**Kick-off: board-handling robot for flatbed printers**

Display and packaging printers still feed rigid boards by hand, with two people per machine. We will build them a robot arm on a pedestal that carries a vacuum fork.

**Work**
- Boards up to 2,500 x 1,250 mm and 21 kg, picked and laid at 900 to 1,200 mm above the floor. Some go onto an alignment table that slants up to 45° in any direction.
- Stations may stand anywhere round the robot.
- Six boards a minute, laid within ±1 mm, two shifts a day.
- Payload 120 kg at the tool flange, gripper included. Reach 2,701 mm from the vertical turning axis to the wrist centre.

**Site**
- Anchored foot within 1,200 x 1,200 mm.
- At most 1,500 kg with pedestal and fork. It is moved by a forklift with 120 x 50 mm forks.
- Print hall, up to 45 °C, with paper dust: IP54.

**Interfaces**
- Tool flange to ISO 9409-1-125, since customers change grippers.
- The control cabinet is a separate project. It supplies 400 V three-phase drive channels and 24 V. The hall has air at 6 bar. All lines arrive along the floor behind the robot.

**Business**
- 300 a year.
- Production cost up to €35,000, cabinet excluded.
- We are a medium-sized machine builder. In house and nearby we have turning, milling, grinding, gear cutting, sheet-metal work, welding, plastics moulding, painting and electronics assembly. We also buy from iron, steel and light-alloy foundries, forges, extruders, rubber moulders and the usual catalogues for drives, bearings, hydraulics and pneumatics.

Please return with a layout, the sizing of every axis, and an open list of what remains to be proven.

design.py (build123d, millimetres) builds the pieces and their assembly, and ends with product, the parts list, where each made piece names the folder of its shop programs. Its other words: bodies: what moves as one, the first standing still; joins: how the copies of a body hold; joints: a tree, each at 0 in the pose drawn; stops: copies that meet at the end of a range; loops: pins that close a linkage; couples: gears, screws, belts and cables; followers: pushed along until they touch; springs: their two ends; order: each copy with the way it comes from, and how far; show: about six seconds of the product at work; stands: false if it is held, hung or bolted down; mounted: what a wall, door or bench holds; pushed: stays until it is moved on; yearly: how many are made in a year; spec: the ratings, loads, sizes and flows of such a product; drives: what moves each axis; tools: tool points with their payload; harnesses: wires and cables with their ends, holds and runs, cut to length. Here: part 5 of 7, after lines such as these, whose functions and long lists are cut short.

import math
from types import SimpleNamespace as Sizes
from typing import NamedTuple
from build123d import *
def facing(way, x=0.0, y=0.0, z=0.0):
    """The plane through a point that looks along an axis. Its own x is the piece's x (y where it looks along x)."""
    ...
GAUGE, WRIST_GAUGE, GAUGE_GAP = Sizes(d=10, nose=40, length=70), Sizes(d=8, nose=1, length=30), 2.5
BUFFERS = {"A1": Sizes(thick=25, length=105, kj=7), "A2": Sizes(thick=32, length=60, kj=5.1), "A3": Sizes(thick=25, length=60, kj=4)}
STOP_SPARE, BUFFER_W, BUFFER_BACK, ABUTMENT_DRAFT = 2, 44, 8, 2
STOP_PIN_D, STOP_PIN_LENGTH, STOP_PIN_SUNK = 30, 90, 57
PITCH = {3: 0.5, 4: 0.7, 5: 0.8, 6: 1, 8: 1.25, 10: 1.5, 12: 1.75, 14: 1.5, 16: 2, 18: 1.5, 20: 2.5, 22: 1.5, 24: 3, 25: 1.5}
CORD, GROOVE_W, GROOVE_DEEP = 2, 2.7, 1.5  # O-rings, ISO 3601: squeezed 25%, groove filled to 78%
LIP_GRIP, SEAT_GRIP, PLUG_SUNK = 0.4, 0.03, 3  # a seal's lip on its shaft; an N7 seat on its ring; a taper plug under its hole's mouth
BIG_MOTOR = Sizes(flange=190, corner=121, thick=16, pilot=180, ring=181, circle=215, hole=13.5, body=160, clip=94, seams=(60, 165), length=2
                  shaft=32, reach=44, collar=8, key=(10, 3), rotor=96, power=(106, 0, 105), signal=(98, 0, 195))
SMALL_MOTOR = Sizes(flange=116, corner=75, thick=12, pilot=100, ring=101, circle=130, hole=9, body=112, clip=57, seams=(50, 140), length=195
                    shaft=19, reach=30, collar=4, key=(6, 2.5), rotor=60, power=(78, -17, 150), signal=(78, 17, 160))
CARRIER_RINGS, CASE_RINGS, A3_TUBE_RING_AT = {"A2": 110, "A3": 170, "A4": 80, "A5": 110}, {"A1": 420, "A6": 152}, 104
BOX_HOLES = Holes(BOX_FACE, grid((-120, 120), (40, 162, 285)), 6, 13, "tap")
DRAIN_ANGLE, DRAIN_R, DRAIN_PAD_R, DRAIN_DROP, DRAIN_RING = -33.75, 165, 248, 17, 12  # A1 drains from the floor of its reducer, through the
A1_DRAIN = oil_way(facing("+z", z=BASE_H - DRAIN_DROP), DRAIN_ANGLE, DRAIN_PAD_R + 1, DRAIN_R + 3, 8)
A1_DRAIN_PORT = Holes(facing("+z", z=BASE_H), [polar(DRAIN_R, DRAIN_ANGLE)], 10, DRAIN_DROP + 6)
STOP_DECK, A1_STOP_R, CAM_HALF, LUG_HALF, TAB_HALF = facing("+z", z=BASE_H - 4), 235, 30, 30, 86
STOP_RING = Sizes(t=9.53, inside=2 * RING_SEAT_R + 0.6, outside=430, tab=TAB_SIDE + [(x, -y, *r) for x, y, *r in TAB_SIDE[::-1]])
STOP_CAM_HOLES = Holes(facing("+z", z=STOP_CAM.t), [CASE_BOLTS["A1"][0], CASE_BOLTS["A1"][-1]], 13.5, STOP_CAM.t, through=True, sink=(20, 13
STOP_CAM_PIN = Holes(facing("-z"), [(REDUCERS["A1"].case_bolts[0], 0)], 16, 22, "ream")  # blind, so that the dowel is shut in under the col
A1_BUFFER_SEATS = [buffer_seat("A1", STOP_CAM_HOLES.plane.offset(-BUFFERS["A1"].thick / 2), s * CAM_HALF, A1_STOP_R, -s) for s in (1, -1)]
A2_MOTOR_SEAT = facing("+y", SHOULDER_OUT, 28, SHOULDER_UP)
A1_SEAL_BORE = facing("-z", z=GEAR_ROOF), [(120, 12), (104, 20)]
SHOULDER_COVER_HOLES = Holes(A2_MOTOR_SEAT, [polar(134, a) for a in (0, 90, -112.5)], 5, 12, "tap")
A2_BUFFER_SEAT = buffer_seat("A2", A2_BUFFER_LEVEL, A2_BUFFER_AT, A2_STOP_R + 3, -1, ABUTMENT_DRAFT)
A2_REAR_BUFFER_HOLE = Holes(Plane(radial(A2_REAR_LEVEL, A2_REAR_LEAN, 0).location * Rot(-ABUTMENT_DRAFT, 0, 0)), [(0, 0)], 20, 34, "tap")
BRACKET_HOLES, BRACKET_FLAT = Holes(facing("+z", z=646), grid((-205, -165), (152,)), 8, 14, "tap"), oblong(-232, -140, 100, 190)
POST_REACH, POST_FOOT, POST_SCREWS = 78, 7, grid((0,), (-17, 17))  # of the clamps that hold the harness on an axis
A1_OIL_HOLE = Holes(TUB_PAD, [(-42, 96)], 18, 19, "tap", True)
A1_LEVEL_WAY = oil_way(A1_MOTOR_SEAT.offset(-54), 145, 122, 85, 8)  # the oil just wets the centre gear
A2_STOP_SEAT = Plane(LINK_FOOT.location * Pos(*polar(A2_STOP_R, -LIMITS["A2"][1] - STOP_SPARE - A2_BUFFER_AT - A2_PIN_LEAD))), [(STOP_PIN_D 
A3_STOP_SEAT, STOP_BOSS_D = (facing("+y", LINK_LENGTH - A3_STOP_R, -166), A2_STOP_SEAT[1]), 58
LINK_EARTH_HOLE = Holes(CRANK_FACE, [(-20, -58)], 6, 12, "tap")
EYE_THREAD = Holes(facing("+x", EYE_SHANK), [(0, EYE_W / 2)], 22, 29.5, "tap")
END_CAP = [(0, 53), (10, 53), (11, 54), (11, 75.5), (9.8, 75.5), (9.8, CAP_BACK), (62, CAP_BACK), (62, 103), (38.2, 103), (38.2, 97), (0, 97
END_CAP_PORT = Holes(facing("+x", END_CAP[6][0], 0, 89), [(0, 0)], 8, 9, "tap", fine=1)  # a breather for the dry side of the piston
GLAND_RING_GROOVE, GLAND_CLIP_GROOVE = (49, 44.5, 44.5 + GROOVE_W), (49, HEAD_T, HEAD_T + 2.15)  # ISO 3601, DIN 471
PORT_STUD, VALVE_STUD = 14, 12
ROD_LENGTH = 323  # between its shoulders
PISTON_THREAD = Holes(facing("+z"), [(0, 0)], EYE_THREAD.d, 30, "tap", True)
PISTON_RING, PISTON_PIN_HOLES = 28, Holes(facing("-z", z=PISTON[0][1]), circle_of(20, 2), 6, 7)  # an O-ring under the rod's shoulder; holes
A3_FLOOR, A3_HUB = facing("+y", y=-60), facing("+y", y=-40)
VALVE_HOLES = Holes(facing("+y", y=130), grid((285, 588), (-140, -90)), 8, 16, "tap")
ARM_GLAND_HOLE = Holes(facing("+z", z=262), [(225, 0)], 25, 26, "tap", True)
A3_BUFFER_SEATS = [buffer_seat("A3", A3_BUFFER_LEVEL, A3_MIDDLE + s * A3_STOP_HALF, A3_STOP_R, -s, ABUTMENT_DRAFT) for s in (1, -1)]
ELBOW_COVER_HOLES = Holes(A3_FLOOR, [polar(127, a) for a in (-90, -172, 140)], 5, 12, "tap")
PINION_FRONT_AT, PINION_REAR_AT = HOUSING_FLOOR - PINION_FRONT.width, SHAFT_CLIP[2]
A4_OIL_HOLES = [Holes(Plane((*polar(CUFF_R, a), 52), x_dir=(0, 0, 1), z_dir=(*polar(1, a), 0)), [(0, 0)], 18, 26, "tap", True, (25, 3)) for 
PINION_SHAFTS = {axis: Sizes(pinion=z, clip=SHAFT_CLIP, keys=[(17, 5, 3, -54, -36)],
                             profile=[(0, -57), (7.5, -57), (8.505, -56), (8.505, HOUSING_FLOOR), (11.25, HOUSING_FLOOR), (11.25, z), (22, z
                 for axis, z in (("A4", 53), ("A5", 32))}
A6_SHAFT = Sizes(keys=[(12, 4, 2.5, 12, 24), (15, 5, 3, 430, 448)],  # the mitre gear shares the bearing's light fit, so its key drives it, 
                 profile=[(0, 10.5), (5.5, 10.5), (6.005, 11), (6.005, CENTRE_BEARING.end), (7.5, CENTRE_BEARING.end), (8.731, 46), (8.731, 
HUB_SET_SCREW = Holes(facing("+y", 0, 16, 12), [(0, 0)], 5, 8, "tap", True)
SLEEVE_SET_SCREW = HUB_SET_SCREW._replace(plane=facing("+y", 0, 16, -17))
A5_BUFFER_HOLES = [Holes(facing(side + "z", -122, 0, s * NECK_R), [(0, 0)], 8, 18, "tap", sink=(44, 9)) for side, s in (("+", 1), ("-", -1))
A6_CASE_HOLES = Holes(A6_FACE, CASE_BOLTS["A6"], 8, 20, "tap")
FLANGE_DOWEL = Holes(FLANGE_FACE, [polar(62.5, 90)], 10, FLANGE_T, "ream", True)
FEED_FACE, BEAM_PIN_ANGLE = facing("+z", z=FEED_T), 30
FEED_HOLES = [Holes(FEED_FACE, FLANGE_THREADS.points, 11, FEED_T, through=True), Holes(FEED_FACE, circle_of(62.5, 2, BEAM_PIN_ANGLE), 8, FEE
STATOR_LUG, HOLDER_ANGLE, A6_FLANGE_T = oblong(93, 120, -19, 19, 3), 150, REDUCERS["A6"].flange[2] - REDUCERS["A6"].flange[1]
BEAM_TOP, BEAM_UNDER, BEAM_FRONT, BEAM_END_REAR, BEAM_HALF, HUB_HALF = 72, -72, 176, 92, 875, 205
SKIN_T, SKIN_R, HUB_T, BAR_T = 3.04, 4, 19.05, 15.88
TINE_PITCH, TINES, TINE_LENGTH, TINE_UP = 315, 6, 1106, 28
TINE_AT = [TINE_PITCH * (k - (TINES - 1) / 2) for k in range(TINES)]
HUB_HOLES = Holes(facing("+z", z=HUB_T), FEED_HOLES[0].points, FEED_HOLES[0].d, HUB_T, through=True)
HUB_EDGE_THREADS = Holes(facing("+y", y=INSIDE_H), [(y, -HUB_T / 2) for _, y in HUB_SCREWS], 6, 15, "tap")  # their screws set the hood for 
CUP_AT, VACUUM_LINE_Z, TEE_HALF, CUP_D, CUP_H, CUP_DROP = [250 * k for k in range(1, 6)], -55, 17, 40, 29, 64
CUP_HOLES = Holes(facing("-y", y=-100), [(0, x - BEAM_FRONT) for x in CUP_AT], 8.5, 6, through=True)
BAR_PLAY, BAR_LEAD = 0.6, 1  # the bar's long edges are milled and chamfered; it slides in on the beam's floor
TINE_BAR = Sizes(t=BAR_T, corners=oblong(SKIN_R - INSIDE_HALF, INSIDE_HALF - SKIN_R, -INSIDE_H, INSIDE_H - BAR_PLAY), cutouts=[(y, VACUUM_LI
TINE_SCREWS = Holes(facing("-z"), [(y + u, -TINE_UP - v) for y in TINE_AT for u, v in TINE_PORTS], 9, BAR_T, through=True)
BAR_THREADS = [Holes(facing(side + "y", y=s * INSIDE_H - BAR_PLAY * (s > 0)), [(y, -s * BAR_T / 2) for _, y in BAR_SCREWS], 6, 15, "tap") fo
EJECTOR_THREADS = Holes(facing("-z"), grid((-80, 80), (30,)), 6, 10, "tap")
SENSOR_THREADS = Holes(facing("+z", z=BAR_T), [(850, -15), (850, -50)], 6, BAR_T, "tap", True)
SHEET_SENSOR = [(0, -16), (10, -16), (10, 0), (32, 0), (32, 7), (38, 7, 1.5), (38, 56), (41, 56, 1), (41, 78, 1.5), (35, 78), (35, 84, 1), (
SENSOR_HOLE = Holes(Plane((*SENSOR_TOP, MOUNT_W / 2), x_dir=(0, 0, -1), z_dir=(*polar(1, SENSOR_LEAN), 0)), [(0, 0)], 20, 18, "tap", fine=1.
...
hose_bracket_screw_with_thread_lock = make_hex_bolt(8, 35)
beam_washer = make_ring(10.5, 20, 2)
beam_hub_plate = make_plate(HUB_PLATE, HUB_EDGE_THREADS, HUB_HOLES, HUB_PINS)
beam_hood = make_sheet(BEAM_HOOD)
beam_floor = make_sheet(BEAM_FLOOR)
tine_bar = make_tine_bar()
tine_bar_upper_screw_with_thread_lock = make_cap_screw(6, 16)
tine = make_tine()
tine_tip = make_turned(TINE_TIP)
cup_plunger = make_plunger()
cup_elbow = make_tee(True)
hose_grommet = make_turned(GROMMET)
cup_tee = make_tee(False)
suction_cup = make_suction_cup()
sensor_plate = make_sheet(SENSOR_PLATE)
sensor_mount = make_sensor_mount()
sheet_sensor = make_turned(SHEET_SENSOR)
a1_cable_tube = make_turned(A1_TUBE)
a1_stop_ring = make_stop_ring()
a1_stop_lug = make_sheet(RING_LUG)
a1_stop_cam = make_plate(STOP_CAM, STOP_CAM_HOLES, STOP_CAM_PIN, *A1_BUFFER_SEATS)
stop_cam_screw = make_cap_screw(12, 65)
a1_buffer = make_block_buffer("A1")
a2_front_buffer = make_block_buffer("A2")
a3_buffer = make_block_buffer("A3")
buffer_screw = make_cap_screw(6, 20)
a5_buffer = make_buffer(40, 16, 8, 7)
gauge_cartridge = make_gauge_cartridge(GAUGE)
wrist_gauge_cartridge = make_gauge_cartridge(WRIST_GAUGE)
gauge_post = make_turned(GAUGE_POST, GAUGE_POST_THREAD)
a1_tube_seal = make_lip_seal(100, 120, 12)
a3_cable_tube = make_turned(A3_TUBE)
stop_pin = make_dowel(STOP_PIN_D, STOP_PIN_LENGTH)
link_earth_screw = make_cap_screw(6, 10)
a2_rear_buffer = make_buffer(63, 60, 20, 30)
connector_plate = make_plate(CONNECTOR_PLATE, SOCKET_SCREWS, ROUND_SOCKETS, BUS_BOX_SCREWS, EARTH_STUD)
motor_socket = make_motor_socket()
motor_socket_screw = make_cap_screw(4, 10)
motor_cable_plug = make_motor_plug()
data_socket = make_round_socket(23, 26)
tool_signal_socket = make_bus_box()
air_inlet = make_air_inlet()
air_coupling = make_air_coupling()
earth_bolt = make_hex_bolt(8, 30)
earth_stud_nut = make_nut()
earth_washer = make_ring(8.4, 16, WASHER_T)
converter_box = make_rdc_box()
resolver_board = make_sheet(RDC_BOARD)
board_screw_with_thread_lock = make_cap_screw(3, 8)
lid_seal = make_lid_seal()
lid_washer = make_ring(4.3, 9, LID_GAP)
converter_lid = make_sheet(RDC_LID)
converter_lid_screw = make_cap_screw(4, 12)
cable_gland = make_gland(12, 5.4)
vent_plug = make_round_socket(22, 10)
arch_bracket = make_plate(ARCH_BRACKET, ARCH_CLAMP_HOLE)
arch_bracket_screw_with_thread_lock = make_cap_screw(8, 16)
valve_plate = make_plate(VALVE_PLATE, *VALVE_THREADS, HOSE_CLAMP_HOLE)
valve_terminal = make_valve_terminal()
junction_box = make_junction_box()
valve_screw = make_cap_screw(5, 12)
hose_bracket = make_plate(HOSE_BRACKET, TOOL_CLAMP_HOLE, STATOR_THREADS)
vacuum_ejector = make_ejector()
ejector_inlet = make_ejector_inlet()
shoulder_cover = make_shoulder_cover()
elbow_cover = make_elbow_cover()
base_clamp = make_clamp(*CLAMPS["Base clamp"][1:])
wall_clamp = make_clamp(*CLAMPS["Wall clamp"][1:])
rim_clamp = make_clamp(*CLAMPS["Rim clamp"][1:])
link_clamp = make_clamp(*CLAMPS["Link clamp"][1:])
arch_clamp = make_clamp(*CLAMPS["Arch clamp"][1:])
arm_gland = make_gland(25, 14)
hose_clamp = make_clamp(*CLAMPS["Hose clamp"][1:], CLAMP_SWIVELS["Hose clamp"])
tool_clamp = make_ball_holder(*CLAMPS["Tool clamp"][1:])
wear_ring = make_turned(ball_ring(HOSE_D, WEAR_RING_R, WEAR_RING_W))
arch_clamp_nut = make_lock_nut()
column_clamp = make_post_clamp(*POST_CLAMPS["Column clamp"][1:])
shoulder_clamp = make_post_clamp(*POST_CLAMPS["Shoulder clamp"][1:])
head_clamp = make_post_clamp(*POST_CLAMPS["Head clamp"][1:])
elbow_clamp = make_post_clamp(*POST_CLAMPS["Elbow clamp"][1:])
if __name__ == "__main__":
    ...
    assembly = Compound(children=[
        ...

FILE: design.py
        key_at(SHAFT_AT, A6_SHAFT.keys[1]) * side_gear_key,  # Coupling key-1
        A4_PINION * a4_pinion_shaft,  # A4 pinion shaft-1
        key_at(A4_PINION, PINION_SHAFTS["A4"].keys[0]) * side_gear_key,  # Pinion key-1
        A4_PINION * Pos(0, 0, PINION_REAR_AT) * front_cross_bearing_inner,  # A4 pinion bearing inner-1
        A4_PINION * Pos(0, 0, PINION_REAR_AT) * front_cross_bearing_outer,  # A4 pinion bearing outer-1
        WRIST_ROTORS["A4"] * connecting_shaft,  # Connecting shaft-1
        *[place * coupling_set_screw_with_thread_lock for place in seats(WRIST_ROTORS["A4"], SLEEVE_SET_SCREW, -0.5)],  # Sleeve set screw with thread lock
        PINION_HUBS["A4"] * pinion_hub,  # Pinion hub-1
        *[place * coupling_set_screw_with_thread_lock for place in seats(PINION_HUBS["A4"], HUB_SET_SCREW, -1.5)],  # Hub set screw with thread lock
        A5_PINION * a5_pinion_shaft,  # A5 pinion shaft-1
        key_at(A5_PINION, PINION_SHAFTS["A5"].keys[0]) * side_gear_key,  # Pinion key-2
        A5_PINION * Pos(0, 0, PINION_REAR_AT) * front_cross_bearing_inner,  # A5 pinion bearing inner-1
        A5_PINION * Pos(0, 0, PINION_REAR_AT) * front_cross_bearing_outer,  # A5 pinion bearing outer-1
        WRIST_ROTORS["A5"] * connecting_shaft,  # Connecting shaft-2
        *[place * coupling_set_screw_with_thread_lock for place in seats(WRIST_ROTORS["A5"], SLEEVE_SET_SCREW, -0.5)],  # Sleeve set screw with thread lock
        PINION_HUBS["A5"] * pinion_hub,  # Pinion hub-2
        *[place * coupling_set_screw_with_thread_lock for place in seats(PINION_HUBS["A5"], HUB_SET_SCREW, -1.5)],  # Hub set screw with thread lock
        FEED_AT * feed_through_rotor,  # Feed-through rotor-1
        STATOR_AT * feed_through_stator,  # Feed-through stator-1
        *[place * stator_screw_with_thread_lock for place in seats(STATOR_AT, STATOR_HOLES, -STATOR_HOLES.sink[1])],  # Stator screw with thread lock
        *[place * flange_dowel for place in seats(FLANGE_AT, FLANGE_DOWEL, -14)],  # Flange dowel
        seats(FEED_AT, FEED_HOLES[1], -14)[0] * beam_dowel,  # Beam dowel-1
        seats(FEED_AT, FEED_HOLES[1], -14)[1] * Rot(0, 0, BEAM_PIN_ANGLE) * beam_diamond_pin,  # Beam diamond pin-1
        *[place * beam_washer for place in seats(HUB_AT, HUB_HOLES)],  # Beam washer
        *[place * beam_screw_with_thread_lock for place in seats(HUB_AT, HUB_HOLES, 2)],  # Beam screw with thread lock
        HUB_AT * beam_hub_plate,  # Beam hub plate-1
        TOOL * Pos(0, 0, BEAM_TOP) * FLIP * beam_hood,  # Beam hood-1
        TOOL * Pos(0, 0, BEAM_UNDER) * beam_floor,  # Beam floor-1
        BAR_AT * tine_bar,  # Tine bar-1
        *[place * tine_bar_upper_screw_with_thread_lock for place in seats(BAR_AT, BAR_THREADS[0], SKIN_T + BAR_PLAY)],  # Tine bar upper screw with thread lock
        *[place * tine_bar_upper_screw_with_thread_lock for place in seats(BAR_AT, BAR_THREADS[1], SKIN_T)],  # Tine bar lower screw with thread lock
        *[place * tine_bar_upper_screw_with_thread_lock for place in seats(HUB_AT, HUB_EDGE_THREADS, SKIN_T)],  # Hub plate screw
        *[place * tine for place in [TOOL * facing("+x", BEAM_FRONT, y, TINE_UP).location for y in TINE_AT]],  # Tine
        *[place * a5_case_screw for place in seats(BAR_AT, TINE_SCREWS)],  # Tine screw
        *[place * tine_tip for place in [TOOL * facing("+x", BEAM_FRONT + TINE_LENGTH, y, TINE_UP).location for y in TINE_AT]],  # Tine tip
        *[place * cup_plunger for place in CUPS],  # Cup plunger
        *[place * cup_elbow for place in [cup * Pos(0, 0, CUP_HOLES.depth) for cup in CUPS[len(CUP_AT) - 1::len(CUP_AT)]]],  # Cup elbow
        *[place * hose_grommet for place in [BAR_AT * Pos(x, y) for x, y, _ in TINE_BAR.cutouts]],  # Hose grommet
        *[place * cup_tee for place in [cup * Pos(0, 0, CUP_HOLES.depth) for k, cup in enumerate(CUPS, 1) if k % len(CUP_AT)]],  # Cup tee
        *[place * suction_cup for place in [cup * Pos(0, 0, -CUP_DROP) for cup in CUPS]],  # Suction cup
        SENSOR_PLATE_AT * sensor_plate,  # Sensor plate-1
        *[place * tine_bar_upper_screw_with_thread_lock for place in seats(BAR_AT, SENSOR_THREADS, SENSOR_PLATE.t)],  # Sensor plate screw with thread lock
        SENSOR_AT * sheet_sensor,  # Sheet sensor-1
        MOUNT_AT * sensor_mount,  # Sensor mount-1
        *[place * tine_bar_upper_screw_with_thread_lock for place in seats(MOUNT_AT, MOUNT_THREADS, SENSOR_PLATE.t)],  # Sensor screw with thread lock
        REDUCER_AT["A1"] * a1_cable_tube,  # A1 cable tube-1
        BASE * STOP_DECK.location * a1_stop_ring,  # A1 stop ring-1
        BASE * STOP_DECK.offset(STOP_RING.t).location * Rot(0, 0, 180) * a1_stop_lug,  # A1 stop lug-1
        STOP_CAM_AT * a1_stop_cam,  # A1 stop cam-1
        *[place * stop_cam_screw for place in seats(STOP_CAM_AT, STOP_CAM_HOLES, -STOP_CAM_HOLES.sink[1])],  # Stop cam screw
        *[place * stop_cam_pin for place in seats(STOP_CAM_AT, STOP_CAM_PIN, -STOP_CAM_PIN.depth)],  # Stop cam pin
        *[place * a1_buffer for place in [STOP_CAM_AT * holes.plane.location for holes in A1_BUFFER_SEATS]],  # A1 buffer
        *[place * buffer_screw for place in [seat for holes in A1_BUFFER_SEATS for seat in seats(STOP_CAM_AT, holes, BUFFER_BACK)]],  # A1 buffer screw
        COLUMN * A1_SEAL_BORE[0].location * Pos(0, 0, -12) * a1_tube_seal,  # A1 tube seal-1
        REDUCER_AT["A3"] * a3_cable_tube,  # A3 cable tube-1
        COLUMN * A2_BUFFER_SEAT.plane.location * a2_front_buffer,  # A2 front buffer-1
        *[place * buffer_screw for place in seats(COLUMN, A2_BUFFER_SEAT, BUFFER_BACK)],  # A2 buffer screw
        LINK * A2_STOP_SEAT[0].offset(-STOP_PIN_SUNK).location * stop_pin,  # A2 stop pin-1
        LINK * A3_STOP_SEAT[0].offset(-STOP_PIN_SUNK).location * stop_pin,  # A3 stop pin-1
        on(LINK, LINK_EARTH_HOLE) * link_earth_screw,  # Link earth screw-1
        on(COLUMN, A2_REAR_BUFFER_HOLE) * a2_rear_buffer,  # A2 rear buffer-1
        *[place * a3_buffer for place in [ARM * holes.plane.location for holes in A3_BUFFER_SEATS]],  # A3 buffer
        *[place * buffer_screw for place in [seat for holes in A3_BUFFER_SEATS for seat in seats(ARM, holes, BUFFER_BACK)]],  # A3 buffer screw
        *[place * a5_buffer for place in [seats(WRIST, holes, -holes.sink[1])[0] for holes in A5_BUFFER_HOLES]],  # A5 buffer
        *[place * gauge_cartridge for place in [GAUGE_AT[a] for a in ("A1", "A2", "A3")]],  # Gauge cartridge
        *[place * wrist_gauge_cartridge for place in [GAUGE_AT[a] for a in ("A4", "A5", "A6")]],  # Wrist gauge cartridge
        *[place * gauge_post for place in GAUGE_POST_AT.values()],  # Gauge post
        on(COLUMN, A1_OIL_HOLE) * filling_plug,  # A1 oil plug-1
        seats(BASE, A1_DRAIN[0], -PLUG_SUNK)[0] * a2_oil_plug,  # A1 drain plug-1
        seats(COLUMN, A1_LEVEL_WAY[0], -PLUG_SUNK)[0] * a2_oil_plug,  # A1 level plug-1
        in_groove(REDUCER_AT["A1"], facing("-z", *A1_DRAIN_PORT.points[0])) * a1_drain_o_ring,  # A1 drain O-ring-1
        *[place * filling_plug for place in [seats(GEAR_HOUSING_AT, holes, -3)[0] for holes in A4_OIL_HOLES]],  # A4 oil plug
        PLATE_AT * connector_plate,  # Connector plate-1
        *[place * tine_bar_upper_screw_with_thread_lock for place in seats(BASE, BOX_HOLES, CONNECTOR_PLATE.t)],  # Connector plate screw
        MOTOR_SOCKET_PLACE * motor_socket,  # Motor socket-1
        *[place * motor_socket_screw for place in seats(PLATE_AT, SOCKET_SCREWS, 5)],  # Motor socket screw
        MOTOR_SOCKET_PLACE * motor_cable_plug,  # Motor cable plug-1
        DATA_SOCKET * data_socket,  # Data socket-1
        BUS_BOX_AT * tool_signal_socket,  # Tool signal socket-1
        *[place * valve_screw for place in seats(PLATE_AT, BUS_BOX_SCREWS, 6)],  # Tool signal socket screw
        AIR_COUPLING * air_coupling,  # Air coupling-1
        AIR_INLET * air_inlet,  # Air inlet-1
        EARTH_INSIDE * FLIP * earth_bolt,  # Earth bolt-1
        EARTH_AT * earth_stud_nut,  # Earth stud nut-1
        EARTH_AT * Pos(0, 0, NUT_H) * earth_washer,  # Earth washer-1
        RDC * converter_box,  # Converter box-1
        *[place * tine_bar_upper_screw_with_thread_lock for place in seats(RDC, RDC_FEET)],  # Converter box screw
        RDC * Pos(0, BOARD_Y, BOARD_UP) * resolver_board,  # Resolver board-1
        *[place * board_screw_with_thread_lock for place in seats(RDC, BOARD_POSTS, BOARD_T)],  # Board screw with thread lock
        RDC * Pos(0, 0, RDC_H) * lid_seal,  # Lid seal-1
        *[place * lid_washer for place in seats(RDC, RDC_LID_HOLES)],  # Lid washer
        RDC * Pos(0, 0, RDC_H + LID_GAP) * converter_lid,  # Converter lid-1
        *[place * converter_lid_screw for place in seats(RDC, RDC_LID_HOLES, RDC_LID.t + LID_GAP)],  # Converter lid screw
        *[place * cable_gland for place in seats(RDC, RDC_GLANDS)],  # Cable gland
        *[place * vent_plug for place in seats(RDC, RDC_VENTS)],  # Vent plug
        ARCH_AT * arch_bracket,  # Arch bracket-1
        *[place * arch_bracket_screw_with_thread_lock for place in seats(COLUMN, BRACKET_HOLES, ARCH_BRACKET.t)],  # Arch bracket screw with thread lock
        VALVES_AT * valve_plate,  # Valve plate-1

        *[place * tool_flange_screw_with_thread_lock for place in seats(ARM, VALVE_HOLES, VALVE_PLATE.t)],  # Valve plate screw with thread lock
        ON_VALVES * valve_terminal,  # Valve terminal-1
        ON_VALVES * junction_box,  # Junction box-1
        *[place * valve_screw for place in seats(VALVES_AT, VALVE_THREADS[0], 6) + seats(VALVES_AT, VALVE_THREADS[1], 6)],  # Valve screw
        HOSE_BRACKET_AT * hose_bracket,  # Hose bracket-1
        *[place * hose_bracket_screw_with_thread_lock for k, place in enumerate(seats(SWING, A6_CASE_HOLES, A6_FLANGE_T + BRACKET_T)) if k in BRACKET_SCREWS],  # Hose bracket screw with thread lock
        TOOL * vacuum_ejector,  # Vacuum ejector-1
        INLET_AT * ejector_inlet,  # Ejector inlet-1
        *[place * tine_bar_upper_screw_with_thread_lock for place in seats(BAR_AT, EJECTOR_THREADS, 8)],  # Ejector screw
        COLUMN * A2_MOTOR_SEAT.location * shoulder_cover,  # Shoulder cover-1
        *[place * valve_screw for place in seats(COLUMN, SHOULDER_COVER_HOLES, COVER_SEAT)],  # Shoulder cover screw
        ARM * A3_FLOOR.location * elbow_cover,  # Elbow cover-1
        *[place * valve_screw for place in seats(ARM, ELBOW_COVER_HOLES, COVER_SEAT)],  # Elbow cover screw
        CLAMPS["Base clamp"][0] * base_clamp,  # Base clamp-1
        CLAMPS["Wall clamp"][0] * wall_clamp,  # Wall clamp-1
        CLAMPS["Rim clamp"][0] * rim_clamp,  # Rim clamp-1
        CLAMPS["Link clamp"][0] * link_clamp,  # Link clamp-1
        CLAMPS["Arch clamp"][0] * arch_clamp,  # Arch clamp-1
        on(ARM, ARM_GLAND_HOLE) * arm_gland,  # Arm gland-1
        CLAMPS["Hose clamp"][0] * hose_clamp,  # Hose clamp-1
        CLAMPS["Tool clamp"][0] * tool_clamp,  # Tool clamp-1
        *[place * wear_ring for place in WEAR_RINGS],  # Wear ring
        CLAMPS["Arch clamp"][0] * Pos(0, 0, -BRACKET_T) * FLIP * arch_clamp_nut,  # Arch clamp nut-1
        CLAMPS["Hose clamp"][0] * Pos(0, 0, -BRACKET_T) * FLIP * arch_clamp_nut,  # Hose clamp nut-1
        CLAMPS["Tool clamp"][0] * Pos(0, 0, -BRACKET_T) * FLIP * arch_clamp_nut,  # Tool clamp nut-1
        EARTH_OUTSIDE * arch_clamp_nut,  # Earth nut-1
        POST_CLAMPS["Column clamp"][0] * column_clamp,  # Column clamp-1
        POST_CLAMPS["Shoulder clamp"][0] * shoulder_clamp,  # Shoulder clamp-1
        POST_CLAMPS["Head clamp"][0] * head_clamp,  # Head clamp-1
        POST_CLAMPS["Elbow clamp"][0] * elbow_clamp,  # Elbow clamp-1
        *[place * tine_bar_upper_screw_with_thread_lock for place in [foot * Pos(x, y, POST_FOOT) for foot, *_ in POST_CLAMPS.values() for x, y in POST_SCREWS]],  # Clamp foot screw
    ])


WHITE, BLACK, ZINC = "#e9ebe4 paint", "#17181a paint", "zinc steel"
IRON, CAST_ALU, S235, S355, ALLOY, GEAR_STEEL = "ductile iron", "aluminium A356", "mild steel S235", "structural steel S355", "alloy steel 42CrMo4", "case-hardening steel 16MnCr5"
ALU, SHEET_ALU = "aluminium 6061-T6", "aluminium 5052-H32"


def made(folder, material, finish, **more):
    return {"folder": folder, "material": material, "finish": finish, **more}


def bought(name, grams=None, finish="steel", material="steel", **more):
    return {"bought": name, "grams": grams, "finish": finish, "material": material, **more} if grams else {"bought": name, **more}


def thread(d, z0, z1, male=True, frame=FLOOR, pitch=None):
    return {"male": male, "d": d, "pitch": pitch or PITCH[d], "from": point(frame, z=z0), "to": point(frame, z=z1)}


def tapped(holes):
    return [thread(holes.d, 0, -holes.depth, False, place, holes.pitch) for place in seats(FLOOR, holes)]


def o_ring(inside):
    return bought(f"ORING {inside}x{CORD}")


def run(name, count, first=1):
    return [f"{name}-{first + k}" for k in range(count)]


UNITS = {
    "A1": "hollow cycloidal reducer, 4900 N m, ratio 50, with angular-contact main bearings and lip seal",
    "A2": "cycloidal reducer, 7000 N m, ratio 231, with angular-contact main bearings and lip seal",
    "A3": "hollow cycloidal reducer, 4000 N m, ratio 88, with angular-contact main bearings and two lip seals",
    "A4": "hollow cycloidal reducer, 1200 N m, ratio 41, with angular-contact main bearings and lip seal",
    "A5": "cycloidal reducer, 1100 N m, ratio 45, with angular-contact main bearings and lip seal",
    "A6": "cycloidal reducer, 600 N m, ratio 101, with angular-contact main bearings and lip seal",
}
# Motors: rated power, lasting torque at standstill, top speed
BIG_SERVO = "AC servo motor 400 V 5.5 kW, 28 N m, 5000 rpm, with radial shaft seal, resolver and 24 V holding brake 40 N m"
A2_SERVO = BIG_SERVO.replace("40 N m", "55 N m")  # its brake also stops the falling arm if the counterbalance has lost its gas
SMALL_SERVO = "AC servo motor 400 V 2.5 kW, 9 N m, 5000 rpm, with radial shaft seal, resolver and 24 V holding brake 14 N m"
CARDAN = "balanced tubular drive shaft 28 x 2, 800 long, with keyed sleeve and play-free plunging roller joint, greased for life, 40 N m"
BELLOWS = "rod bellows 46 x 84 with breather, 25 to 280 long, cuffs 52 and 40"
FEED_THROUGH = "rotary feed-through for flange ISO 9409-1-125 with centring spigot 80 h7, two air ways of 6 mm at 10 bar and a five-track slip ring 24 V 2 A for CAN"
JOINT_BOOT = "sealing boot for a plunging joint, 13 x 32"
BEARING_6003, COMBINED_BEARING = "ball bearing 6003 C3 17 x 35 x 10", "needle and angular-contact ball bearing NKIB 5901 12 x 24 x 16"
BEARING_6203 = "ball bearing 6203 C3 17 x 40 x 12"
PANEL_THREAD = [thread(ROUND_SOCKETS.d, 0, -16, pitch=ROUND_SOCKETS.pitch)]
MOTOR_CONNECTOR = "heavy-duty connector with hood and locking clip, 36 poles, 500 V 40 A"


def block_buffer(axis, grams):
    b = BUFFERS[axis]
    return bought(f"polyurethane block buffer {BUFFER_W} x {b.thick} x {b.length} on a steel crush core, {b.kj} kJ", grams, "black rubber", "TPU")


def clamp(d, height, stud=CLAMP_STUD):
    return bought(f"hinged rubber-lined cable clamp {d} mm on a {height} mm M8 post", 60 + 1.5 * height, BLACK, threads=[thread(8, 0, -stud)])


def post_clamp(d, height):
    return bought(f"hinged rubber-lined cable clamp {d} mm on a {height} mm post with a two-hole foot", 160 + 1.5 * height, BLACK)


PIECES = {
    "Pedestal floor plate": made("pedestal_floor_plate", S235, WHITE),
    "Pedestal shell": made("pedestal_shell", S235, WHITE),
    "Pedestal top plate": made("pedestal_top_plate", S235, WHITE),
    "Base": made("base", IRON, BLACK),
    "Base pin": bought("ISO2338 20x40"),
    "Base diamond pin": bought("hardened diamond locating pin 20 x 40, head e8", 82),  # the round pin places the base, and this one, with its lands across the line between them, clocks it
    "Base washer": bought("ISO7089 M24"),
    "Base bolt": bought("ISO4017 M24x65"),
    "Forklift pocket left": made("forklift_pocket_left", S355, ZINC),
    "Forklift pocket right": made("forklift_pocket_right", S355, ZINC),
    "Pocket bolt": bought("ISO4017 M12x35"),
    "Rotating column": made("rotating_column", IRON, WHITE),
    "Link arm": made("link_arm", IRON, WHITE),
    "Pivot pin": made("pivot_pin", ALLOY, "steel"),
    "Eye bearing inner": bought("sealed spherical roller bearing BS2-2208-2RS C3 40 x 80 x 28", 200),
    "Eye bearing outer": bought("sealed spherical roller bearing BS2-2208-2RS C3 40 x 80 x 28", 370),
    "Pin retainer": bought("shaft end washer 11 x 48 x 4", 54),
    "Retainer screw with thread lock": bought("ISO4762 M10x20"),
    "Balancer eye": made("balancer_eye", IRON, BLACK, threads=tapped(EYE_THREAD)),
    "Cylinder end cap": made("cylinder_end_cap", ALLOY, BLACK, threads=[thread(EYE_THREAD.d, END_CAP[0][1], END_CAP[3][1])]),
    "Breather": bought("sintered bronze breather M8x1", 12, "brass", "brass", threads=[thread(END_CAP_PORT.d, 0, -7, pitch=END_CAP_PORT.pitch)]),
    "Eye shim": bought("laminated steel shim washer 22.5 x 44 x 1.5", 13),
    "Cylinder barrel": made("cylinder_barrel", S355, BLACK),
    "Barrel seal": bought("copper sealing ring 64 x 76 x 1.5", 18, "copper", "copper"),
    "Cylinder head": made("cylinder_head", S355, BLACK),
    "Tie bolt": bought("ISO4762 M12x300"),
    "Rod seal": bought("polyurethane U-cup rod seal for a groove 40 x 50 x 8, 400 bar", 6, "black rubber", "TPU"),
    "Rod wiper": bought("wiper ring 40 x 48 x 4 / 7", 3, "black rubber", "rubber NBR"),
    "Gland O-ring": o_ring(GLAND_RING_GROOVE[0] - 0.5),
    "Gland circlip": bought("circlip DIN 471 52 x 2", 11, "blackened steel", "spring steel", flexible=True),
    "Port seal": bought("bonded seal M18, steel with NBR lip, 18.7 x 26 x 1.5", 3, ZINC),
    "Valve seal": bought("bonded seal M14, steel with NBR lip, 14.7 x 22 x 1.5", 2, ZINC),
    "Filling valve": bought("filling and test coupling with check valve and cap, M14x1.5, 630 bar", 70, threads=[thread(14, 0, -VALVE_STUD)]),
    "Relief valve": bought("pressure relief valve M14x1.5, set to 340 bar", 70, threads=[thread(14, 0, -VALVE_STUD)]),
    "Accumulator": bought("bladder accumulator 0.75 l, 350 bar", 4200, BLACK, threads=[thread(18, 0, -PORT_STUD)]),
    "Pressure gauge": bought("pressure gauge 40 mm, 400 bar", 110, "stainless steel", threads=[thread(18, 0, -PORT_STUD)]),
    "Filling plug": bought("screw plug DIN 908 M18x1.5 with seal", 30, threads=[thread(18, 0, -12)]),
    "Piston rod": made("piston_rod", ALLOY, "chrome", threads=[thread(EYE_THREAD.d, -29, -6), thread(EYE_THREAD.d, ROD_LENGTH + 4, ROD_LENGTH + 27)]),
    "Piston": made("piston", "phosphor bronze", "bronze", threads=tapped(PISTON_THREAD)),
    "Piston O-ring": o_ring(PISTON_RING),
    "Piston seal": bought("piston seal for a groove 63.5 x 53 x 8", 9, "black rubber", "rubber NBR"),
    "Rod bellows": bought(BELLOWS, 90, "black rubber", "rubber NBR"),
    "Bellows rear cuff": bought(BELLOWS, 5, "black rubber", "rubber NBR"),
    "Bellows front cuff": bought(BELLOWS, 4, "black rubber", "rubber NBR"),
    "Bellows rear clip": bought("worm-drive hose clip DIN 3017 40-60 x 9", 20, "stainless steel", "stainless steel"),
    "Bellows front clip": bought("worm-drive hose clip DIN 3017 32-50 x 9", 18, "stainless steel", "stainless steel"),
    "Arm housing": made("arm_housing", CAST_ALU, WHITE),
    "A1 reducer case": bought(UNITS["A1"], 34000, BLACK),
    "A1 reducer carrier": bought(UNITS["A1"], 66000, "blackened steel", threads=tapped(carrier_holes("A1"))),
    "A1 reducer input": bought(UNITS["A1"], 5200),
    "A1 main bearing": bought(UNITS["A1"], 2900),
    "A1 reducer cover": bought(UNITS["A1"], 3900, "blackened steel"),
    "A1 lip seal": bought(UNITS["A1"], 120, "black rubber", "rubber FKM"),
    "A1 motor": bought(BIG_SERVO, 19000, BLACK),
    "A1 motor rotor": bought(BIG_SERVO, 7000),
    "A2 reducer case": bought(UNITS["A2"], 23000, WHITE),
    "A2 reducer carrier": bought(UNITS["A2"], 54000, "blackened steel", threads=tapped(carrier_holes("A2"))),
    "A2 reducer input": bought(UNITS["A2"], 2000),
    "A2 main bearing": bought(UNITS["A2"], 2400),
    "A2 reducer cover": bought(UNITS["A2"], 3400, "blackened steel"),
    "A2 lip seal": bought(UNITS["A2"], 120, "black rubber", "rubber FKM"),
    "A2 motor": bought(A2_SERVO, 19000, BLACK),
    "A2 motor rotor": bought(A2_SERVO, 7000),
    "A3 reducer case": bought(UNITS["A3"], 13500, WHITE),
    "A3 reducer carrier": bought(UNITS["A3"], 31000, "blackened steel", threads=tapped(carrier_holes("A3"))),
    "A3 reducer input": bought(UNITS["A3"], 2300),
    "A3 main bearing": bought(UNITS["A3"], 1100),
    "A3 lip seal": bought(UNITS["A3"], 120, "black rubber", "rubber FKM"),
    "A3 motor": bought(BIG_SERVO, 19000, BLACK),
    "A3 motor rotor": bought(BIG_SERVO, 7000),
    "A4 reducer case": bought(UNITS["A4"], 10500, WHITE),
    "A4 reducer carrier": bought(UNITS["A4"], 11500, "blackened steel", threads=tapped(carrier_holes("A4"))),
    "A4 reducer input": bought(UNITS["A4"], 1200),
    "A4 main bearing": bought(UNITS["A4"], 700),
    "A4 lip seal": bought(UNITS["A4"], 40, "black rubber", "rubber FKM"),
    "A4 motor": bought(SMALL_SERVO, 8000, BLACK),
    "A4 motor rotor": bought(SMALL_SERVO, 2500),
    "A5 reducer case": bought(UNITS["A5"], 4200, WHITE),
    "A5 reducer carrier": bought(UNITS["A5"], 5200, "blackened steel"),
    "A5 reducer input": bought(UNITS["A5"], 700),
    "A5 main bearing": bought(UNITS["A5"], 400),
    "A5 reducer cover": bought(UNITS["A5"], 700, "blackened steel"),
    "A5 lip seal": bought(UNITS["A5"], 40, "black rubber", "rubber FKM"),
    "A5 motor": bought(SMALL_SERVO, 8000, BLACK),
    "A5 motor rotor": bought(SMALL_SERVO, 2500),
    "A6 reducer case": bought(UNITS["A6"], 3400, WHITE),
    "A6 reducer carrier": bought(UNITS["A6"], 4400, "blackened steel", threads=tapped(carrier_holes("A6"))),
    "A6 reducer input": bought(UNITS["A6"], 200),
    "A6 main bearing": bought(UNITS["A6"], 300),
    "A6 lip seal": bought(UNITS["A6"], 40, "black rubber", "rubber FKM"),
    "A6 motor": bought(SMALL_SERVO, 8000, BLACK),
    "A6 motor rotor": bought(SMALL_SERVO, 2500),
    "A1 case screw": bought("ISO4762 M12x40"),
    "A1 carrier screw": bought("ISO4762 M16x55"),
    "A1 motor screw": bought("ISO4762 M12x30"),
    "A2 case screw": {**bought("ISO4762 M12x40"), "finish": WHITE},
    "A2 carrier screw": bought("ISO4762 M16x55"),
    "A2 motor screw": bought("ISO4762 M12x30"),
    "A3 case screw": {**bought("ISO4762 M10x35"), "finish": WHITE},
    "A3 carrier screw": bought("ISO4762 M12x55"),
    "A3 carrier washer": bought("ISO7089 M12"),
    "A3 carrier pin": bought("hardened diamond locating pin 16 x 40", 52),  # the pilot centres the carrier, and the pin clocks it
    "A6 carrier pin": bought("ISO2338 6x20"),
    "A3 motor screw": bought("ISO4762 M12x35"),
    "Wrist motor screw": bought("ISO4762 M8x25"),
    "A6 motor screw": bought("ISO4762 M8x25"),
    "Wrist screw": bought("ISO4762 M10x200"),
    "Neck screw": bought("ISO4762 M10x35"),
    "A5 carrier screw": bought("ISO4762 M10x80"),
    "A5 carrier pin": bought("hardened diamond locating pin 12 x 28", 20),
    "A5 case screw": bought("ISO4762 M8x35"),
    "A6 case screw": {**bought("ISO4762 M8x30"), "finish": WHITE},
    "Wrist cap screw": {**bought("ISO4762 M5x20"), "finish": WHITE},
    "Cartridge screw": bought("ISO4762 M5x16"),
    "Side cover screw": bought("ISO4762 M5x20"),
    "Tool flange screw with thread lock": bought("ISO4762 M8x20"),
    "Motor pinion": made("motor_pinion", GEAR_STEEL, "steel"),
    "A1 pinion": made("a1_pinion", GEAR_STEEL, "steel"),
    "Pinion set screw with thread lock": bought("ISO4026 M6x10"),
    "Motor O-ring": o_ring(BIG_MOTOR.ring),
    "A6 motor O-ring": o_ring(SMALL_MOTOR.ring),
    "A2 carrier O-ring": o_ring(CARRIER_RINGS["A2"]),
    "A3 carrier O-ring": o_ring(CARRIER_RINGS["A3"]),
    "A4 carrier O-ring": o_ring(CARRIER_RINGS["A4"]),
    "A5 carrier O-ring": o_ring(CARRIER_RINGS["A5"]),
    "A1 case O-ring": o_ring(CASE_RINGS["A1"]),
    "A6 case O-ring": o_ring(CASE_RINGS["A6"]),
    "A3 tube O-ring": o_ring(69.5),
    "A1 drain O-ring": o_ring(DRAIN_RING),
    "A1 drain plug": bought("magnetic taper plug DIN 906 M14x1.5 with thread sealant", 9, threads=[thread(14, 0, -10)]),
    "A1 level plug": bought("taper plug DIN 906 M14x1.5 with thread sealant", 9, threads=[thread(14, 0, -10)]),
    "A2 oil plug": bought("taper plug DIN 906 M14x1.5 with thread sealant", 9, threads=[thread(14, 0, -10)]),
    "A3 oil plug": bought("taper plug DIN 906 M14x1.5 with thread sealant", 9, threads=[thread(14, 0, -10)]),
    "A5 oil plug": bought("taper plug DIN 906 M14x1.5 with thread sealant", 9, threads=[thread(14, 0, -10)]),
    "A1 centre gear": made("a1_centre_gear", GEAR_STEEL, "steel"),
    "A3 centre gear": made("a3_centre_gear", GEAR_STEEL, "steel"),
    "A4 spur gear": made("a4_spur_gear", GEAR_STEEL, "steel"),
    "A5 spur gear": made("a5_spur_gear", GEAR_STEEL, "steel"),
    "Wrist gear housing": made("wrist_gear_housing", CAST_ALU, WHITE),
    "Wrist neck": made("wrist_neck", IRON, WHITE),
    "Swing housing": made("swing_housing", CAST_ALU, WHITE),
    "Wrist cap": made("wrist_cap", CAST_ALU, WHITE),
    "Side cover": made("side_cover", ALU, WHITE),
    "Tool flange": made("tool_flange", ALLOY, "blackened steel"),
    "Bearing cartridge": made("bearing_cartridge", ALLOY, "steel"),
    "A5 tube shaft": made("a5_tube_shaft", ALLOY, "steel"),
    "A6 centre shaft": made("a6_centre_shaft", ALLOY, "steel"),
    "A6 coupling": bought("rigid shaft coupling 19 / 15 with keyways", 200, threads=tapped(HUB_SET_SCREW)),
    "Coupling set screw with thread lock": bought("ISO4026 M5x6"),
    "Bearing spacer": made("bearing_spacer", S235, "steel"),
    "Bore circlip": bought("circlip DIN 472 35 x 1.5", 4, "blackened steel", "spring steel", flexible=True),
    "Pinion front bearing inner": bought(BEARING_6203, 22),
    "Pinion front bearing outer": bought(BEARING_6203, 43),
    "Shaft circlip": bought("circlip DIN 471 17 x 1", 1, "blackened steel", "spring steel", flexible=True),
    "Neck circlip": bought("circlip DIN 472 72 x 2.5", 18, "blackened steel", "spring steel", flexible=True),
    "Cross shaft spacer": made("cross_shaft_spacer", ALLOY, "steel"),
    "Joint boot": bought(JOINT_BOOT, 2, "black rubber", "rubber NBR"),
    "Boot collar": bought(JOINT_BOOT, 4, "black rubber", "rubber NBR"),
    "Boot hub band": bought("open low-profile boot clamp 35 x 5", 2, "stainless steel", "stainless steel", flexible=True),
    "Boot shaft band": bought("open low-profile boot clamp 16 x 5", 1, "stainless steel", "stainless steel", flexible=True),
    "Hub access plug": bought("taper plug DIN 906 M14x1.5 with thread sealant", 9, WHITE, threads=[thread(14, 0, -10)]),
    "Pinion seal": bought("radial shaft seal 17 x 35 x 7", 11, "black rubber", "rubber FKM"),
    "Trunnion seal": bought("radial shaft seal 50 x 65 x 8", 21, "black rubber", "rubber FKM"),
    "Neck sealing cap": bought("rubber-coated sealing cap 72 x 9", 35, "black rubber", "rubber NBR"),
    "Large mitre gear": bought("hardened mitre gear, module 2, 32 teeth, bore 32", 170),
    "Small mitre gear": bought("hardened mitre gear, module 2, 21 teeth, bore 12", 65),
    "Tube key": bought("parallel key DIN 6885 6 x 4 x 10", 2),
    "Tube front bearing inner": bought("ball bearing 6207 C3 35 x 72 x 17", 102),
    "Tube front bearing outer": bought("ball bearing 6207 C3 35 x 72 x 17", 188),
    "Tube rear bearing inner": bought("ball bearing 6807 C3 35 x 47 x 7", 10),
    "Tube rear bearing outer": bought("ball bearing 6807 C3 35 x 47 x 7", 20),
    "Centre shaft bearing inner": bought(COMBINED_BEARING, 13),
    "Centre shaft bearing outer": bought(COMBINED_BEARING, 30),
    "Trunnion bearing inner": bought("ball bearing 6810 C3 50 x 65 x 7", 18),
    "Trunnion bearing outer": bought("ball bearing 6810 C3 50 x 65 x 7", 34),
    "Cross shaft": made("cross_shaft", ALLOY, "steel"),
    "Side gear": made("side_gear", GEAR_STEEL, "steel"),
    "Mitre key": bought("parallel key DIN 6885 4 x 4 x 8", 1),
    "Centre shaft key": bought("parallel key DIN 6885 4 x 4 x 12", 1.4),
    "Side gear key": bought("parallel key DIN 6885 5 x 5 x 18", 3),
    "Side gear washer": bought("large washer ISO 7094 M6", 5),
    "Side gear screw with thread lock": bought("ISO4762 M6x12"),
    "Front cross bearing inner": bought(BEARING_6003, 13),
    "Front cross bearing outer": bought(BEARING_6003, 26),
    "Rear cross bearing inner": bought(BEARING_6003, 13),
    "Rear cross bearing outer": bought(BEARING_6003, 26),
    "Coupling key": bought("parallel key DIN 6885 5 x 5 x 18", 3),
    "A4 pinion shaft": made("a4_pinion_shaft", ALLOY, "steel"),
    "Pinion key": bought("parallel key DIN 6885 5 x 5 x 18", 3),
    "A4 pinion bearing inner": bought(BEARING_6003, 13),
    "A4 pinion bearing outer": bought(BEARING_6003, 26),
    "Connecting shaft": bought(CARDAN, 1300, threads=tapped(SLEEVE_SET_SCREW)),
    "Sleeve set screw with thread lock": bought("ISO4026 M5x6"),
    "Pinion hub": bought("closed hub of a plunging roller joint, bore 17", 170, threads=tapped(HUB_SET_SCREW)),
    "Hub set screw with thread lock": bought("ISO4026 M5x6"),
    "A5 pinion shaft": made("a5_pinion_shaft", ALLOY, "steel"),
    "A5 pinion bearing inner": bought(BEARING_6003, 13),
    "A5 pinion bearing outer": bought(BEARING_6003, 26),
    "Feed-through rotor": bought(FEED_THROUGH, 1500, "aluminium", "aluminium"),
    "Feed-through stator": bought(FEED_THROUGH, 600, "aluminium", "aluminium"),
    "Stator screw with thread lock": bought("ISO4762 M6x30"),
    "Sensor mount": made("sensor_mount", ALU, WHITE),
    "Flange dowel": bought("ISO2338 10x24"),
    "Beam dowel": bought("ISO2338 8x28"),
    "Beam diamond pin": bought("hardened diamond locating pin 8 x 28, head e8", 9),  # the round dowel places the beam, and this one clocks it
    "Beam washer": bought("ISO7089 M10"),
    "Beam screw with thread lock": bought("ISO4762 M10x60"),
    "Beam hub plate": made("beam_hub_plate", SHEET_ALU, WHITE),
    "Beam hood": made("beam_hood", SHEET_ALU, WHITE),
    "Beam floor": made("beam_floor", SHEET_ALU, WHITE),
    "Tine bar": made("tine_bar", ALU, WHITE),
    "Tine bar upper screw with thread lock": bought("ISO4762 M6x16"),
    "Tine bar lower screw with thread lock": bought("ISO4762 M6x16"),
    "Hub plate screw": {**bought("ISO4762 M6x16"), "finish": WHITE},
    "Tine": made("tine", "aluminium 6063-T6", WHITE),
    "Tine screw": bought("ISO4762 M8x35"),
    "Tine tip": made("tine_tip", ALU, WHITE),
    "Cup plunger": bought("spring plunger for suction cups, M8 and M6, 20 mm stroke", 28, "chrome", "brass", threads=[thread(8, 0, 14.5), thread(6, -CUP_DROP, -CUP_DROP - 8)]),
    "Cup elbow": bought("push-in elbow for 6 mm hose, female M8", 11, "chrome", "brass", threads=[thread(8, 0, 10, False)]),
    "Hose grommet": bought("rubber cable bush for a 20 mm hole", 3, "black rubber", "rubber NBR"),
    "Cup tee": bought("push-in tee for 6 mm hose, female M8", 14, "chrome", "brass", threads=[thread(8, 0, 10, False)]),
    "Suction cup": bought("bellows suction cup 40 mm, vulcanised to an M6 insert", 14, "#dde0da plastic", "silicone", threads=[thread(6, 0, -11, False)]),
    "Sensor plate": made("sensor_plate", SHEET_ALU, WHITE),
    "Sensor plate screw with thread lock": bought("ISO4762 M6x16"),
    "Sheet sensor": bought("laser distance sensor 24 V, 50 to 500 mm, IO-Link, swivelling M12 socket, M20x1.5 stud", 600, "stainless steel", "stainless steel",
                           threads=[thread(SENSOR_HOLE.d, 0, SHEET_SENSOR[0][1], pitch=SENSOR_HOLE.pitch)]),
    "Sensor screw with thread lock": bought("ISO4762 M6x16"),
    "A1 cable tube": made("a1_cable_tube", S355, "steel"),
    "A1 stop ring": made("a1_stop_ring", S355, "blackened steel"),
    "A1 stop lug": made("a1_stop_lug", S355, "blackened steel"),
    "A1 stop cam": made("a1_stop_cam", S355, "blackened steel"),
    "Stop cam screw": bought("ISO4762 M12x65"),
    "Stop cam pin": bought("hardened dowel pin 16 m6 x 40", 62),
    "A1 buffer": block_buffer("A1", 330),
    "A1 buffer screw": bought("ISO4762 M6x20"),
    "A1 tube seal": bought("radial shaft seal 100 x 120 x 12", 60, "black rubber", "rubber FKM"),
    "A3 cable tube": made("a3_cable_tube", S355, "steel"),
    "A2 front buffer": block_buffer("A2", 245),
    "A2 buffer screw": bought("ISO4762 M6x20"),
    "A2 stop pin": bought("hardened dowel pin 30 m6 x 90", 495),
    "A3 stop pin": bought("hardened dowel pin 30 m6 x 90", 495),
    "Link earth screw": bought("ISO4762 M6x10"),
    "A2 rear buffer": bought(f"polyurethane stop buffer 63 x 60 on a steel crush core, {BUFFERS['A2'].kj} kJ in 40 mm, M20", 620, "black rubber", "TPU", threads=[thread(20, 0, -30)]),
    "A3 buffer": block_buffer("A3", 190),
    "A3 buffer screw": bought("ISO4762 M6x20"),
    "A5 buffer": bought("polyurethane stop buffer 40 x 16 on a steel plate, M8", 45, "black rubber", "TPU", threads=[thread(8, 0, -7)]),
    "Gauge cartridge": bought("gauge cartridge M10 x 70 with sprung feeler pin and thread lock", 30, threads=[thread(GAUGE.d, GAUGE.nose, GAUGE.length)]),
    "Wrist gauge cartridge": bought("gauge cartridge M8 x 30 with sprung feeler pin and thread lock", 10, threads=[thread(WRIST_GAUGE.d, WRIST_GAUGE.nose, WRIST_GAUGE.length)]),
    "Gauge post": made("gauge_post", S355, "blackened steel"),
    "A1 oil plug": bought("magnetic oil plug DIN 908 M18x1.5 with seal", 30, threads=[thread(18, 0, -12)]),
    "A4 oil plug": bought("magnetic oil plug DIN 908 M18x1.5 with seal", 30, threads=[thread(18, 0, -12)]),
    "Connector plate": made("connector_plate", S235, BLACK),
    "Connector plate screw": bought("ISO4762 M6x16"),
    "Motor socket": bought(MOTOR_CONNECTOR, 380, "grey paint", "aluminium"),
    "Motor socket screw": bought("ISO4762 M4x10"),
    "Motor cable plug": bought(MOTOR_CONNECTOR, 450, "grey paint", "aluminium"),
    "Data socket": bought("M23 panel socket, 6 poles", 60, "chrome", "brass", threads=PANEL_THREAD),
    "Tool signal socket": bought("surface-mounted die-cast box with surge protector for 24 V and CAN, two M12 sockets of 5 poles", 380, "grey paint", "aluminium"),
    "Tool signal socket screw": bought("ISO4762 M5x12"),
    "Air inlet": bought("bulkhead nipple, M14x1.5 female to two 6 mm push-in ports", 150, "brass", "brass", threads=PANEL_THREAD + tapped(AIR_NIPPLE_THREAD)),
    "Air coupling": bought("venting quick coupling DN 7.2 for 10 mm hose on a swivel bend M14x1.5", 220, "brass", "brass", threads=[thread(AIR_NIPPLE_THREAD.d, 0, -10)]),
    "Earth bolt": bought("ISO4017 M8x30"),
    "Earth stud nut": bought("ISO4032 M8"),
    "Earth washer": bought("ISO7089 M8"),
    "Converter box": made("converter_box", CAST_ALU, BLACK),
    "Converter box screw": bought("ISO4762 M6x16"),
    "Resolver board": made("resolver_board", "FR4", "green plastic"),
    "Board screw with thread lock": bought("ISO4762 M3x8"),
    "Lid seal": bought("self-adhesive EPDM foam seal, 1.2 thick", 1, "black rubber", "foam"),
    "Lid washer": bought("ISO7089 M4"),
    "Converter lid": made("converter_lid", SHEET_ALU, BLACK),
    "Converter lid screw": bought("ISO4762 M4x12"),
    "Cable gland": bought("EMC cable gland M12x1.5, 4 to 7 mm", 14, "chrome", "brass", threads=[thread(12, 0, -8, pitch=RDC_GLANDS.pitch)]),
    "Vent plug": bought("pressure-equalising plug M20x1.5, IP67", 25, "chrome", "brass", threads=PANEL_THREAD),
    "Arch bracket": made("arch_bracket", S355, ZINC),
    "Arch bracket screw with thread lock": bought("ISO4762 M8x16"),
    "Valve plate": made("valve_plate", S355, BLACK),
    "Valve plate screw with thread lock": bought("ISO4762 M8x20"),
    "Valve terminal": bought("valve terminal, six solenoid valves 24 V 6 W, CAN node", 1300, "aluminium", "aluminium"),
    "Junction box": bought("tool disconnect box 24 V with air regulator and M12 sockets", 1100, "#5c6663 paint", "aluminium"),
    "Valve screw": bought("ISO4762 M5x12"),
    "Hose bracket": made("hose_bracket", S355, WHITE),
    "Hose bracket screw with thread lock": bought("ISO4017 M8x35"),
    "Vacuum ejector": bought("block of six vacuum ejectors in two zones with filters and vacuum switches, 24 V 3 W, terminated CAN node with an IO-Link port", 1200, "black plastic", "aluminium", threads=tapped(EJECTOR_INLET)),
    "Ejector inlet": bought("swivel inlet M25x1.5 with M12 socket and two 8 mm push-in ports", 110, "black plastic", "aluminium", threads=[thread(25, 0, -18)]),
    "Ejector screw": bought("ISO4762 M6x16"),
    "Shoulder cover": made("shoulder_cover", "PC-ABS", "black plastic"),
    "Shoulder cover screw": bought("ISO4762 M5x12"),
    "Elbow cover": made("elbow_cover", "PC-ABS", "black plastic"),
    "Elbow cover screw": bought("ISO4762 M5x12"),
    "Base clamp": clamp(*CLAMPS["Base clamp"][1:]),
    "Wall clamp": clamp(*CLAMPS["Wall clamp"][1:]),
    "Rim clamp": clamp(*CLAMPS["Rim clamp"][1:]),
    "Link clamp": clamp(*CLAMPS["Link clamp"][1:]),
    "Arch clamp": clamp(*CLAMPS["Arch clamp"][1:]),
    "Arm gland": bought("cable gland M25x1.5 with three-hole insert", 45, "chrome", "brass", threads=[thread(25, 0, -16.7)]),
    "Hose clamp": clamp(*CLAMPS["Hose clamp"][1:]),
    "Tool clamp": bought(f"split ball-joint holder for {HOSE_D} mm conduit, on an M8 stud", 150, "black plastic", "PA6", threads=[thread(8, 0, -NUT_STUD)]),
    "Arch clamp nut": bought("ISO7040 M8"),
    "Hose clamp nut": bought("ISO7040 M8"),
    "Wear ring": bought(f"split protector ring for {HOSE_D} mm corrugated conduit", 40, "black rubber", "rubber NBR"),
    "Tool clamp nut": bought("ISO7040 M8"),
    "Earth nut": bought("ISO7040 M8"),
    "Column clamp": post_clamp(*POST_CLAMPS["Column clamp"][1:]),
    "Shoulder clamp": post_clamp(*POST_CLAMPS["Shoulder clamp"][1:]),
    "Head clamp": post_clamp(*POST_CLAMPS["Head clamp"][1:]),
    "Elbow clamp": post_clamp(*POST_CLAMPS["Elbow clamp"][1:]),
    "Clamp foot screw": bought("ISO4762 M6x16"),
    "Rod gland": made("rod_gland", "phosphor bronze", "bronze"),
    "Idler gear": made("idler_gear", GEAR_STEEL, "steel"),
    "Idler pin": made("idler_pin", GEAR_STEEL, "steel"),
    "Side idler pin": made("side_idler_pin", GEAR_STEEL, "steel"),
    "Idler needle bearing": bought("needle roller and cage bearing K 20 x 26 x 17", 16),
    "Idler thrust washer": bought("bronze thrust washer with oil grooves 20 x 32 x 1.5", 6, "bronze", "phosphor bronze"),
}
BODIES = {
    "base": ["Pedestal floor plate-1", *run("Pedestal shell", 2), "Pedestal top plate-1", "Base-1", "Base pin-1", "Base diamond pin-1", *run("Base washer", 8),
        *run("Base bolt", 8), *run("Forklift pocket left", 2), *run("Forklift pocket right", 2), *run("Pocket bolt", 8), "A1 reducer carrier-1",
        *run("A1 carrier screw", 16), "A1 cable tube-1", "A1 drain plug-1", "A1 drain O-ring-1", "Connector plate-1", *run("Connector plate screw", 6), "Motor socket-1",
        *run("Motor socket screw", 4), "Motor cable plug-1", "Data socket-1", "Tool signal socket-1", "Air inlet-1", "Earth bolt-1", "Base clamp-1",
        "Earth stud nut-1", "Earth washer-1", "Earth nut-1", *run("Tool signal socket screw", 2), "Air coupling-1"],

    "column": ["Rotating column-1", "Pivot pin-1", "Eye bearing inner-1", "Pin retainer-1", "Retainer screw with thread lock-1", "A1 reducer case-1",
        *run("A1 main bearing", 2), "A1 reducer cover-1", "A1 lip seal-1", "A1 motor-1", "A2 reducer carrier-1", "A2 motor-1", *run("A1 case screw", 18),
        *run("A1 motor screw", 4), *run("A2 carrier screw", 16), *run("A2 motor screw", 4), *run("Motor O-ring", 2), "A2 carrier O-ring-1", "A1 case O-ring-1",
        *run("A2 oil plug", 2), "A1 stop cam-1", *run("Stop cam screw", 2), "A1 tube seal-1", "A2 front buffer-1", "A2 rear buffer-1", "A1 oil plug-1", "A1 level plug-1",
        "Converter box-1", *run("Converter box screw", 4), "Resolver board-1", *run("Board screw with thread lock", 4), "Lid seal-1", *run("Lid washer", 4),
        "Converter lid-1", *run("Converter lid screw", 4), *run("Cable gland", 7), *run("Vent plug", 2), "Arch bracket-1",
        *run("Arch bracket screw with thread lock", 2), "Shoulder cover-1", *run("Shoulder cover screw", 3), "Wall clamp-1", "Rim clamp-1", "Arch clamp-1",
        "Arch clamp nut-1", "Column clamp-1", *run("Clamp foot screw", 2), "Stop cam pin-1", *run("A1 buffer", 2), *run("A1 buffer screw", 4), *run("A2 buffer screw", 2),
        "Gauge cartridge-1"],
    "link arm": ["Link arm-1", "Pivot pin-2", "Eye bearing inner-2", "Pin retainer-2", "Retainer screw with thread lock-2", "A2 reducer case-1",
        *run("A2 main bearing", 2), "A2 reducer cover-1", "A2 lip seal-1", "A3 reducer case-1", *run("A3 main bearing", 2), *run("A3 lip seal", 2),
        *run("A2 case screw", 30), *run("A3 case screw", 30), "A2 stop pin-1", "Link earth screw-1", "Link clamp-1", "Shoulder clamp-1",
        "Head clamp-1", *run("Clamp foot screw", 4, 3), "A3 stop pin-1", "Gauge cartridge-2"],
    "cylinder": ["Eye bearing outer-1", "Balancer eye-1", "Cylinder end cap-1", "Breather-1", "Cylinder barrel-1", *run("Barrel seal", 2), "Cylinder head-1", *run("Tie bolt", 4),
        "Rod seal-1", *run("Accumulator", 2), "Pressure gauge-1", "Filling plug-1", "Rod bellows-1", "Eye shim-1", "Rod gland-1", "Filling valve-1", "Relief valve-1",
        "Rod wiper-1", "Gland O-ring-1", "Gland circlip-1", *run("Port seal", 3), *run("Valve seal", 2), "Bellows rear cuff-1", "Bellows rear clip-1"],
    "rod": ["Eye bearing outer-2", "Balancer eye-2", "Piston rod-1", "Piston-1", "Piston O-ring-1", "Piston seal-1", "Bellows front cuff-1", "Bellows front clip-1"],
    "arm": ["Arm housing-1", "A3 reducer carrier-1", "A3 motor-1", "A4 reducer case-1", *run("A4 main bearing", 2), "A4 lip seal-1", "A4 motor-1", "A5 motor-1",
        "A6 motor-1", *run("A3 carrier screw", 15), *run("A3 motor screw", 4), *run("Wrist motor screw", 8), *run("A6 motor screw", 4),
        *run("Wrist screw", 20), "Motor O-ring-3", "A6 motor O-ring-1", "A3 carrier O-ring-1", "A3 tube O-ring-1", *run("A3 oil plug", 2),
        "Wrist gear housing-1", *run("Bearing spacer", 2), *run("Pinion front bearing outer", 2), *run("Pinion seal", 2), "Tube rear bearing outer-1", "A4 pinion bearing outer-1",
        "A5 pinion bearing outer-1", "A3 cable tube-1", *run("A3 buffer", 2), *run("A3 buffer screw", 4), *run("A4 oil plug", 2), "Valve plate-1",
        *run("Valve plate screw with thread lock", 4), "Valve terminal-1", "Junction box-1", *run("Valve screw", 8), "Elbow cover-1",
        *run("Elbow cover screw", 3), "Arm gland-1", "Hose clamp-1", "Hose clamp nut-1", "Elbow clamp-1", *run("Clamp foot screw", 2, 7),
        *run("A3 carrier washer", 15), "A3 carrier pin-1", *run("Bore circlip", 2), "Gauge cartridge-3", "Gauge post-1", "Wrist gauge cartridge-1",
        "Idler pin-1", *run("Idler thrust washer", 2), *run("Hub access plug", 2)],
    "A1 input": ["A1 reducer input-1", "A1 centre gear-1"],
    "A1 rotor": ["A1 motor rotor-1", "A1 pinion-1", "Pinion set screw with thread lock-1"],
    "A2 rotor": ["A2 reducer input-1", "A2 motor rotor-1"],
    "A3 input": ["A3 reducer input-1", "A3 centre gear-1"],
    "A3 idler": ["Idler gear-1", "Idler needle bearing-1"],
    "A3 rotor": ["A3 motor rotor-1", "Motor pinion-1", "Pinion set screw with thread lock-2"],
